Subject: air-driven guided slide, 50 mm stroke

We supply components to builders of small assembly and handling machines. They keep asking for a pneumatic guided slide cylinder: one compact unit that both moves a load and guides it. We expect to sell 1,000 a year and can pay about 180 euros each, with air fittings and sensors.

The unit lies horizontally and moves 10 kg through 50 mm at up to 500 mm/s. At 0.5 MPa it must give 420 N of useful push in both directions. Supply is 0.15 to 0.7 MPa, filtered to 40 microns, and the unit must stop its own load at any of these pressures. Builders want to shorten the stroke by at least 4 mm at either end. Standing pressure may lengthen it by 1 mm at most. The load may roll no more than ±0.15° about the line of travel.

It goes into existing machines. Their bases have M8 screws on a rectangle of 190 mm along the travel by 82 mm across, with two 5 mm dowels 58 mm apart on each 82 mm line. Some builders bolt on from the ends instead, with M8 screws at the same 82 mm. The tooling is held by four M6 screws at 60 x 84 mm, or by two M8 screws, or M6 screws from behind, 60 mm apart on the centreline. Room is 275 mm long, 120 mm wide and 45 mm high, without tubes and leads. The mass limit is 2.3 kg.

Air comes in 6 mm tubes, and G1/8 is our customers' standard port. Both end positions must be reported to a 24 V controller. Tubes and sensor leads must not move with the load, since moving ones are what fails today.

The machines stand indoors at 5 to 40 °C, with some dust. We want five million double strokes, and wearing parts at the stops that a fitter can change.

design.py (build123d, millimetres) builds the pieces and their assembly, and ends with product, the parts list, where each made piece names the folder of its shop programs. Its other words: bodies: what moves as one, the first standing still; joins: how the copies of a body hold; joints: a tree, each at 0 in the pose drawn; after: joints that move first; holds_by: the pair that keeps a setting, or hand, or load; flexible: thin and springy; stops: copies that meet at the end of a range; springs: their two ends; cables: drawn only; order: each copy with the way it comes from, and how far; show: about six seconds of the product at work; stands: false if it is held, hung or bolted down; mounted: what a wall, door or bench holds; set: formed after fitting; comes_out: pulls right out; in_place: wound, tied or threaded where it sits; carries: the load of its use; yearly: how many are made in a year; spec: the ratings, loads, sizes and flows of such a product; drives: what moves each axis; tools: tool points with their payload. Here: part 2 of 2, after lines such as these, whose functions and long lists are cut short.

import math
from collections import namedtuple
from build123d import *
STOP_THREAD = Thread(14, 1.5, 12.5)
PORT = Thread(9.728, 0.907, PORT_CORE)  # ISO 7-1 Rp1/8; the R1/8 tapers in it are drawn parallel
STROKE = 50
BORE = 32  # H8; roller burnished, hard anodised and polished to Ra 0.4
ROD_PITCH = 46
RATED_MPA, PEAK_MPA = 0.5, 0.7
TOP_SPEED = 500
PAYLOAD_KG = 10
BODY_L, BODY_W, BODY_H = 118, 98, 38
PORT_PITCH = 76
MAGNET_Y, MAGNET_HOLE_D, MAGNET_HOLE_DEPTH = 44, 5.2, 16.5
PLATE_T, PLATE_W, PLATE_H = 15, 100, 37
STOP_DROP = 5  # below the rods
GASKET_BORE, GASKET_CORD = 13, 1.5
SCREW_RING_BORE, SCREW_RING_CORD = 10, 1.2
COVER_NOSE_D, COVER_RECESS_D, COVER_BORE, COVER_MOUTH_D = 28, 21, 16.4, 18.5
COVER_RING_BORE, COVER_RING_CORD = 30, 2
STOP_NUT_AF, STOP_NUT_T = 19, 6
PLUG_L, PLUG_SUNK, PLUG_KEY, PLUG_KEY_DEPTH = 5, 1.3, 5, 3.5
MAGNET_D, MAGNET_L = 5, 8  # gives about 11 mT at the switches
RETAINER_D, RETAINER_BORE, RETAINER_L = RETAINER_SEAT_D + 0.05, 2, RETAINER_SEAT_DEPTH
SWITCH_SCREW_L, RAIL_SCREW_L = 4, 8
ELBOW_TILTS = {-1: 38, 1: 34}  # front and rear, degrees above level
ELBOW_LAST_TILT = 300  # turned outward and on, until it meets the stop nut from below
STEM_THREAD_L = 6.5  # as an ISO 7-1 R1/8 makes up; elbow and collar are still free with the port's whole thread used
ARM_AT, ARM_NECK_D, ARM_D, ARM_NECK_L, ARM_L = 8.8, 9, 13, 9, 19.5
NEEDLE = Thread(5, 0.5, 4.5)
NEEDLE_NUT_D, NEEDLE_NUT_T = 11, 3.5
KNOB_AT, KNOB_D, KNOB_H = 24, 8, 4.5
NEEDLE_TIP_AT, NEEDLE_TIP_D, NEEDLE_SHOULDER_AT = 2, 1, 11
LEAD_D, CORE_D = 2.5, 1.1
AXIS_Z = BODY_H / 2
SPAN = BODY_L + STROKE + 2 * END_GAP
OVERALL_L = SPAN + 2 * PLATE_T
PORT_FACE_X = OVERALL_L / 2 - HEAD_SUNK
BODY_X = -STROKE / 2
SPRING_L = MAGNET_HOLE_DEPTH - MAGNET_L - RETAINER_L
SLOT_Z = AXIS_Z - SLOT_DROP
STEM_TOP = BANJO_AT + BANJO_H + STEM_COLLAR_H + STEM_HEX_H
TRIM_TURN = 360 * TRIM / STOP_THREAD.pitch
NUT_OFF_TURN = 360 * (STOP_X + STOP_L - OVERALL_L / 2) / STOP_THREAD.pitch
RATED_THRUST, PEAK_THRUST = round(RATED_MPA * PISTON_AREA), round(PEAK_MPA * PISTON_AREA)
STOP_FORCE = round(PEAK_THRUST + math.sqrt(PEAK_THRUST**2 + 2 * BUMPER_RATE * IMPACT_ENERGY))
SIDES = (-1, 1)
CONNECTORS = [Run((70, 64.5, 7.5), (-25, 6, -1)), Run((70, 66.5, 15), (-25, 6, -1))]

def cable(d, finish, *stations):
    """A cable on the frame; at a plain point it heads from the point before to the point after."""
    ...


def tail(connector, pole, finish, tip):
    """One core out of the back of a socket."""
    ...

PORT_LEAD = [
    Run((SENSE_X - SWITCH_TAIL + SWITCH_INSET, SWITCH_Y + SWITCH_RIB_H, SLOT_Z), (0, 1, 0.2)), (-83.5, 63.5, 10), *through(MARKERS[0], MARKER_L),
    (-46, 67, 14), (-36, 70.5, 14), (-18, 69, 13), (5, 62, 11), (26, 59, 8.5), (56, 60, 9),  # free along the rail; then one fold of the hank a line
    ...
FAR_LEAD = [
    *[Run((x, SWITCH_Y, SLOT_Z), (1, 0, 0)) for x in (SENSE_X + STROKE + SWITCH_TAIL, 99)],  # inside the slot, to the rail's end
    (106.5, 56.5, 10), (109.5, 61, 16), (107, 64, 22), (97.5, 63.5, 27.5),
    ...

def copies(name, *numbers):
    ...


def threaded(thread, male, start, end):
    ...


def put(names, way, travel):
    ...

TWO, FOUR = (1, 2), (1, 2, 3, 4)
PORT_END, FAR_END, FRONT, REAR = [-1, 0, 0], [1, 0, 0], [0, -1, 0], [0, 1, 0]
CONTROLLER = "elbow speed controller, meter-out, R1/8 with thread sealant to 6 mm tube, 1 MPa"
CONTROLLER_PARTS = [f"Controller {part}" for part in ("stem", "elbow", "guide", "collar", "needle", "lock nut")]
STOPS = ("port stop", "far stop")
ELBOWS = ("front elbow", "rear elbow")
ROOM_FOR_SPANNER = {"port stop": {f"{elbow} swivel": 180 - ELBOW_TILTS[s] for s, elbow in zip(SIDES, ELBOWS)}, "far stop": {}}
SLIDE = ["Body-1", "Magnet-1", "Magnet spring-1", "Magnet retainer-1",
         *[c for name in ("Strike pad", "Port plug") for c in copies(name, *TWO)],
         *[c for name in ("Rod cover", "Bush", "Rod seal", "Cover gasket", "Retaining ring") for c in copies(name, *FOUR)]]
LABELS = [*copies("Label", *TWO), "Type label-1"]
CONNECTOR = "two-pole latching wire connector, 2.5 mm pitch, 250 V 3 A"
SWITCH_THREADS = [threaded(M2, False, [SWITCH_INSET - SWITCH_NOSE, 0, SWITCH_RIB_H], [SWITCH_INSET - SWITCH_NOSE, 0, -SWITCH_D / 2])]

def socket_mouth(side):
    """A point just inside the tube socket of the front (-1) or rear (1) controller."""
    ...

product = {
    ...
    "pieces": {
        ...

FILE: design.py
        "Rod seal": {"bought": "pneumatic U-cup rod seal with dust lip NBR 16 x 22 x 3", "material": "rubber NBR", "finish": "black rubber", "grams": 0.6},
        "Piston seal": {"bought": "double-acting pneumatic piston seal NBR 32 x 24 x 3", "material": "rubber NBR", "finish": "black rubber", "grams": 1.2},
        "Piston gasket": {"bought": f"ORING {GASKET_BORE}x{GASKET_CORD}", "material": "rubber NBR"},
        "Cover gasket": {"bought": f"ORING {COVER_RING_BORE}x{COVER_RING_CORD}", "material": "rubber NBR"},
        "Retaining ring": {"bought": "internal circlip DIN 472 34 x 1.5", "material": "spring steel", "finish": "blackened steel", "grams": 3, "flexible": True},
        "Rod screw gasket": {"bought": f"ORING {SCREW_RING_BORE}x{SCREW_RING_CORD}", "material": "rubber NBR"},
        "Stop nut": {"bought": "plated thin hexagon nut M14 x 1.5, 19 across flats, JIS B 1181 small series", "material": "steel", "finish": "steel", "grams": 7,
                     "threads": [threaded(STOP_THREAD, False, [0, 0, 0], [0, 0, STOP_NUT_T])]},
        "Port plug": {"bought": "short plated hexagon socket pipe plug R1/8 with thread sealant", "material": "steel", "finish": "steel", "grams": 2.3,
                      "threads": [threaded(PORT, True, [0, 0, 0], [0, 0, -PLUG_L])]},
        "Magnet": {"bought": f"MAGNET {MAGNET_D}x{MAGNET_L}"},
        "Controller stem": {"bought": CONTROLLER, "material": "brass", "finish": "brass", "grams": 11,
                            "threads": [threaded(PORT, True, [0, 0, 0], [0, 0, -STEM_THREAD_L]), threaded(NEEDLE, False, [0, 0, STEM_TOP], [0, 0, ARM_AT])]},
        "Controller seal": {"bought": CONTROLLER, "material": "rubber NBR", "finish": "black rubber", "grams": 0.03},
        "Controller elbow": {"bought": CONTROLLER, "material": "PBT", "finish": "black plastic", "grams": 3},
        "Controller guide": {"bought": CONTROLLER, "material": "brass", "finish": "nickel", "grams": 0.6},
        "Controller collar": {"bought": CONTROLLER, "material": "acetal (POM)", "finish": "#1f5fc8 plastic", "grams": 0.4},
        "Controller needle": {"bought": CONTROLLER, "material": "brass", "finish": "brass", "grams": 4,
                              "threads": [threaded(NEEDLE, True, [0, 0, KNOB_AT], [0, 0, NEEDLE_SHOULDER_AT])]},
        "Controller lock nut": {"bought": CONTROLLER, "material": "brass", "finish": "nickel", "grams": 2,
                                "threads": [threaded(NEEDLE, False, [0, 0, STEM_TOP], [0, 0, STEM_TOP + NEEDLE_NUT_T])]},
        "Rail screw": {"bought": f"ISO7045 M3x{RAIL_SCREW_L}"},
        "Rail washer": {"bought": "DIN137 M3"},
        "Port end switch": {"bought": "magnetic reed sensor for 4 mm C-slot, side lead, 24 V DC 40 mA", "material": "PBT", "finish": "black plastic", "grams": 1, "threads": SWITCH_THREADS},
        "Far end switch": {"bought": "magnetic reed sensor for 4 mm C-slot, in-line lead, 24 V DC 40 mA", "material": "PBT", "finish": "black plastic", "grams": 1, "threads": SWITCH_THREADS},
        "Switch screw": {"bought": f"ISO4026 M2x{SWITCH_SCREW_L}"},
        "Marker sleeve": {"bought": "cable marker sleeve 4 x 18", "material": "PVC", "finish": "#b9b296 plastic", "grams": 0.2},
        "Lead plug": {"bought": CONNECTOR, "material": "PA6", "finish": "black plastic", "grams": 0.7},
        "Lead socket": {"bought": CONNECTOR, "material": "PA6", "finish": "black plastic", "grams": 0.7},
        "Cable tie": {"bought": "nylon cable tie 3.5 wide", "material": "PA6", "finish": "#c4c4bc plastic", "grams": 0.4, "flexible": True},
        "Label": {"bought": "self-adhesive film label 15 x 9", "material": "PET", "finish": "#d9b52a plastic", "grams": 0.02},
        "Type label": {"bought": "self-adhesive film label 30 x 10", "material": "PET", "finish": "#b4b6ba plastic", "grams": 0.04},
    },
    "bodies": {
        "frame": copies("End plate", *TWO),
        "slide": SLIDE + LABELS,
        **{stop: [f"Stop screw-{n}", f"Bumper-{n}"] for n, stop in zip(TWO, STOPS)},
        **{f"{stop} nut": [f"Stop nut-{n}"] for n, stop in zip(TWO, STOPS)},
        **{elbow: [f"Controller {part}-{n}" for part in ("elbow", "guide", "collar")] for n, elbow in zip(TWO, ELBOWS)},
    },
    # Rod screws go in with medium thread locker, at 10 N m against a second key at the rod's other end, and the pistons' "crimp" is a swage into grooves
    "joins": [
        *[[f"Piston-{n}", f"Rod-{n}", "crimp"] for n in TWO],
        *[[f"Bush-{n}", f"Rod cover-{n}", "press"] for n in FOUR],
        *[[f"Retaining ring-{n}", "Body-1", "snap"] for n in FOUR],
        *[[f"Strike pad-{n}", "Body-1", "press"] for n in TWO],
        *[[f"Bumper-{n}", f"Stop screw-{n}", "glue"] for n in TWO],
        *[[name, "Body-1", "glue"] for name in LABELS],
        *[[f"Controller guide-{n}", f"Controller elbow-{n}", "press"] for n in TWO],
        ["Magnet retainer-1", "Body-1", "press"],
        ["Cable tie-1", "Switch rail-1", "tie"],
    ],
    "joints": [
        # The gaps between body and plates close with the full thrust: the machine must guard them
        {"name": "stroke", "type": "slide", "on": "frame", "moves": "slide", "at": [BODY_X, -ROD_PITCH / 2, AXIS_Z], "axis": FAR_END, "range": [0, STROKE]},
        # The stops are no axes: to shorten the stroke the nut is backed off, the screw turned in with a key, and the nut tightened on the plate again
        *[{"name": f"{stop} trim", "type": "screw", "on": "frame", "moves": stop, "at": [e * (SPAN + PLATE_T) / 2, 0, AXIS_Z - STOP_DROP], "axis": [-e, 0, 0],
           "pitch": STOP_THREAD.pitch, "range": [0, TRIM_TURN], "after": {"stroke": STROKE / 2, f"{stop} lock": TRIM_TURN, **ROOM_FOR_SPANNER[stop]},
           "holds_by": [f"Stop nut-{n}", f"End plate-{n}"]} for n, e, stop in zip(TWO, SIDES, STOPS)],
        *[{"name": f"{stop} lock", "type": "screw", "on": stop, "moves": f"{stop} nut", "at": [e * OVERALL_L / 2, 0, AXIS_Z - STOP_DROP], "axis": [e, 0, 0],
           "pitch": STOP_THREAD.pitch, "range": [0, NUT_OFF_TURN], "comes_out": True, "after": ROOM_FOR_SPANNER[stop]} for e, stop in zip(SIDES, STOPS)],
        # The elbows are no axes: they are turned by hand to suit the tubes, from above the stop nut round to below it.
        # On a flat base they are turned level and outward before the plates are bolted down: tubes, base and the stop's spanner then all have room
        *[{"name": f"{elbow} swivel", "type": "hinge", "on": "frame", "moves": elbow, "at": [-PORT_FACE_X - ARM_AT, s * ROD_PITCH / 2, AXIS_Z], "axis": [-s, 0, 0],
           "range": [0, ELBOW_LAST_TILT - ELBOW_TILTS[s]], "holds_by": [f"Controller seal-{2 * n}", f"Controller elbow-{n}"]} for n, s, elbow in zip(TWO, SIDES, ELBOWS)],
    ],
    "stops": [
        *[{"joint": "stroke", "at": at, "between": [f"Strike pad-{n}", f"Bumper-{n}"]} for n, at in zip(TWO, (0, STROKE))],
        *[{"joint": f"{stop} trim", "at": TRIM_TURN, "between": [f"Stop nut-{n}", f"End plate-{n}"]} for n, stop in zip(TWO, STOPS)],
    ],
    "springs": [{"copy": "Magnet spring-1",
                 "from": ["slide", [BODY_X - BODY_L / 2 + RETAINER_L, MAGNET_Y, SLOT_Z]],
                 "to": ["slide", [BODY_X - BODY_L / 2 + RETAINER_L + SPRING_L, MAGNET_Y, SLOT_Z]]}],
    "drives": [{"joint": "stroke", "by": ["Piston-1", "Body-1"], "rated": RATED_THRUST, "peak": PEAK_THRUST, "speed": TOP_SPEED, "brake": False}],
    "tools": [{"on": "Body-1", "at": [BODY_X, 0, 0], "payload_kg": PAYLOAD_KG}],
    # Supply: air at 0.15 to 0.7 MPa from the machine's 5/2 valve, which its stop button vents.
    #   Front controller, front rod, far chambers: the body goes to the far plate. Rear controller, rear rod, port-end chambers: it returns.
    # Supply: 24 V DC from the machine's controller, 40 mA at most for each switch; brown is plus, blue goes to the input.
    #   Port end switch: two-core PORT_LEAD, connector 1, input "returned". Far end switch: two-core FAR_LEAD, connector 2, input "advanced".
    "cables": [
        cable(LEAD_D, "#77787a plastic", *PORT_LEAD),
        cable(LEAD_D, "#77787a plastic", *FAR_LEAD),
        tail(CONNECTORS[0], -1, "brown plastic", (27, 82, 6)),
        tail(CONNECTORS[0], 1, "blue plastic", (24, 77, 7)),
        tail(CONNECTORS[1], -1, "brown plastic", (26, 83, 10)),
        tail(CONNECTORS[1], 1, "blue plastic", (24, 80, 10)),
    ],
    # Seals, bores and rods are greased (lithium soap, NLGI 2). O-rings cross threads and grooves on a fitting sleeve, and never pass an air hole.
    # Seals are stretched or folded into their grooves, sleeves and plugs go onto the leads' ends, and the rod screws are tightened once both plates are on
    "order": [
        *[{"group": f"rod {n}", "steps": [
            {"put": [f"Rod-{n}"]},
            *[put([f"{name}-{n}"], way, BODY_L) for name in ("Piston gasket", "Piston", "Piston seal")]]} for n, way in zip(TWO, (PORT_END, FAR_END))],
        *[{"group": f"rod screw {n}", "steps": [{"put": [f"Rod screw-{n}"]}, put([f"Rod screw gasket-{n}"], FAR_END if n in TWO else PORT_END, 20)]} for n in FOUR],
        *[{"group": f"cover {n}", "steps": [
            {"put": [f"Rod cover-{n}"]},
            *[put([f"{name}-{n}"], FAR_END if n in TWO else PORT_END, 30) for name in ("Rod seal", "Bush", "Cover gasket")]]} for n in FOUR],
        *[{"group": f"stop {n}", "steps": [{"put": [f"Stop screw-{n}"]}, put([f"Bumper-{n}"], way, 20)]} for n, way in zip(TWO, (FAR_END, PORT_END))],
        {"group": "rail", "steps": [
            {"put": ["Switch rail-1"]},
            put(["Port end switch-1"], PORT_END, 50),
            put(["Far end switch-1"], FAR_END, 145),
            put(copies("Switch screw", *TWO), REAR, 10)]},
        {"put": ["Body-1"]},
        *[put([name], PORT_END, 20) for name in ("Magnet-1", "Magnet spring-1", "Magnet retainer-1", "Strike pad-1")],
        put(["Strike pad-2"], FAR_END, 20),
        put(copies("Port plug", 1, 2), FRONT, 15),
        *[put([f"@rod {n}"], FAR_END, 150) for n in TWO],
        *[step for n, pair, way in ((1, (1, 2), PORT_END), (2, (3, 4), FAR_END)) for step in (
            *[put([f"@cover {k}"], way, 105) for k in pair],
            put(copies("Retaining ring", *pair), way, 80),
            put([f"End plate-{n}"], way, 25),
            *[put([f"@rod screw {k}"], way, 30) for k in pair])],
        *[put([f"@stop {n}"], way, 25) for n, way in zip(TWO, (PORT_END, FAR_END))],
        *[put([f"Stop nut-{n}"], way, 20) for n, way in zip(TWO, (PORT_END, FAR_END))],
        put(copies("Port plug", 3, 4), FAR_END, 15),
        *[put([f"{name}-{n}" for name in CONTROLLER_PARTS] + copies("Controller seal", 2 * n - 1, 2 * n), PORT_END, 40) for n in TWO],
        put(["@rail"], REAR, 20),
        put(copies("Rail washer", *TWO), REAR, 15),
        put(copies("Rail screw", *TWO), REAR, 15),
        {"put": copies("Marker sleeve", 1, 2, 3), "from": REAR, "travel": 20},
        *[put([f"Lead plug-{n}", f"Lead socket-{n}"], REAR, 20) for n in TWO],
        {"put": ["Cable tie-1"], "in_place": "tied"},
        put(copies("Label", *TWO), FRONT, 10),
        put(["Type label-1"], REAR, 10),
    ],
    "show": [{"move": {"stroke": at}, "seconds": seconds} for seconds in (1.5, 1, 0.5) for at in (STROKE, 0)],
    "carries": [{"on": ["Body-1"], "newtons": 98}],
    "stands": False,
    "mounted": copies("End plate", *TWO),
    "spec": {
        "grams": 1720,
        "size": [246, None, None],
        "volts": 24,
        "mates": [["Body-1", "M8"], ["End plate-1", "M8"], ["End plate-2", "M8"], ["Body-1", "G1/8"], ["Rod screw-1", "G1/8"]],
        "work": [{"drive": "stroke", "by": "fluid", "out": "stroke", "travel": STROKE, "newtons": round(0.7 * RATED_THRUST), "rated": RATED_THRUST}],
        "loads": [{"in": "Body-1", "bar": 10 * PEAK_MPA}, {"in": "Rod-1", "bar": 10 * PEAK_MPA}, {"joint": "stroke", "newtons": PEAK_THRUST},
                  *[{"on": f"Stop screw-{n}", "newtons": STOP_FORCE, "way": way} for n, way in zip(TWO, (PORT_END, FAR_END))]],
        # Each controller feeds its own rod and, through the cross passage, the other rod's bore
        "flows": [{"of": "air", "bar": 10 * PEAK_MPA, "in": socket_mouth(s),
                   "out": [BODY_X - s * PORT_PITCH / 2, -s * ROD_PITCH / 2, AXIS_Z + (BORE + COVER_NOSE_D) / 4]} for s in SIDES],
    },
}
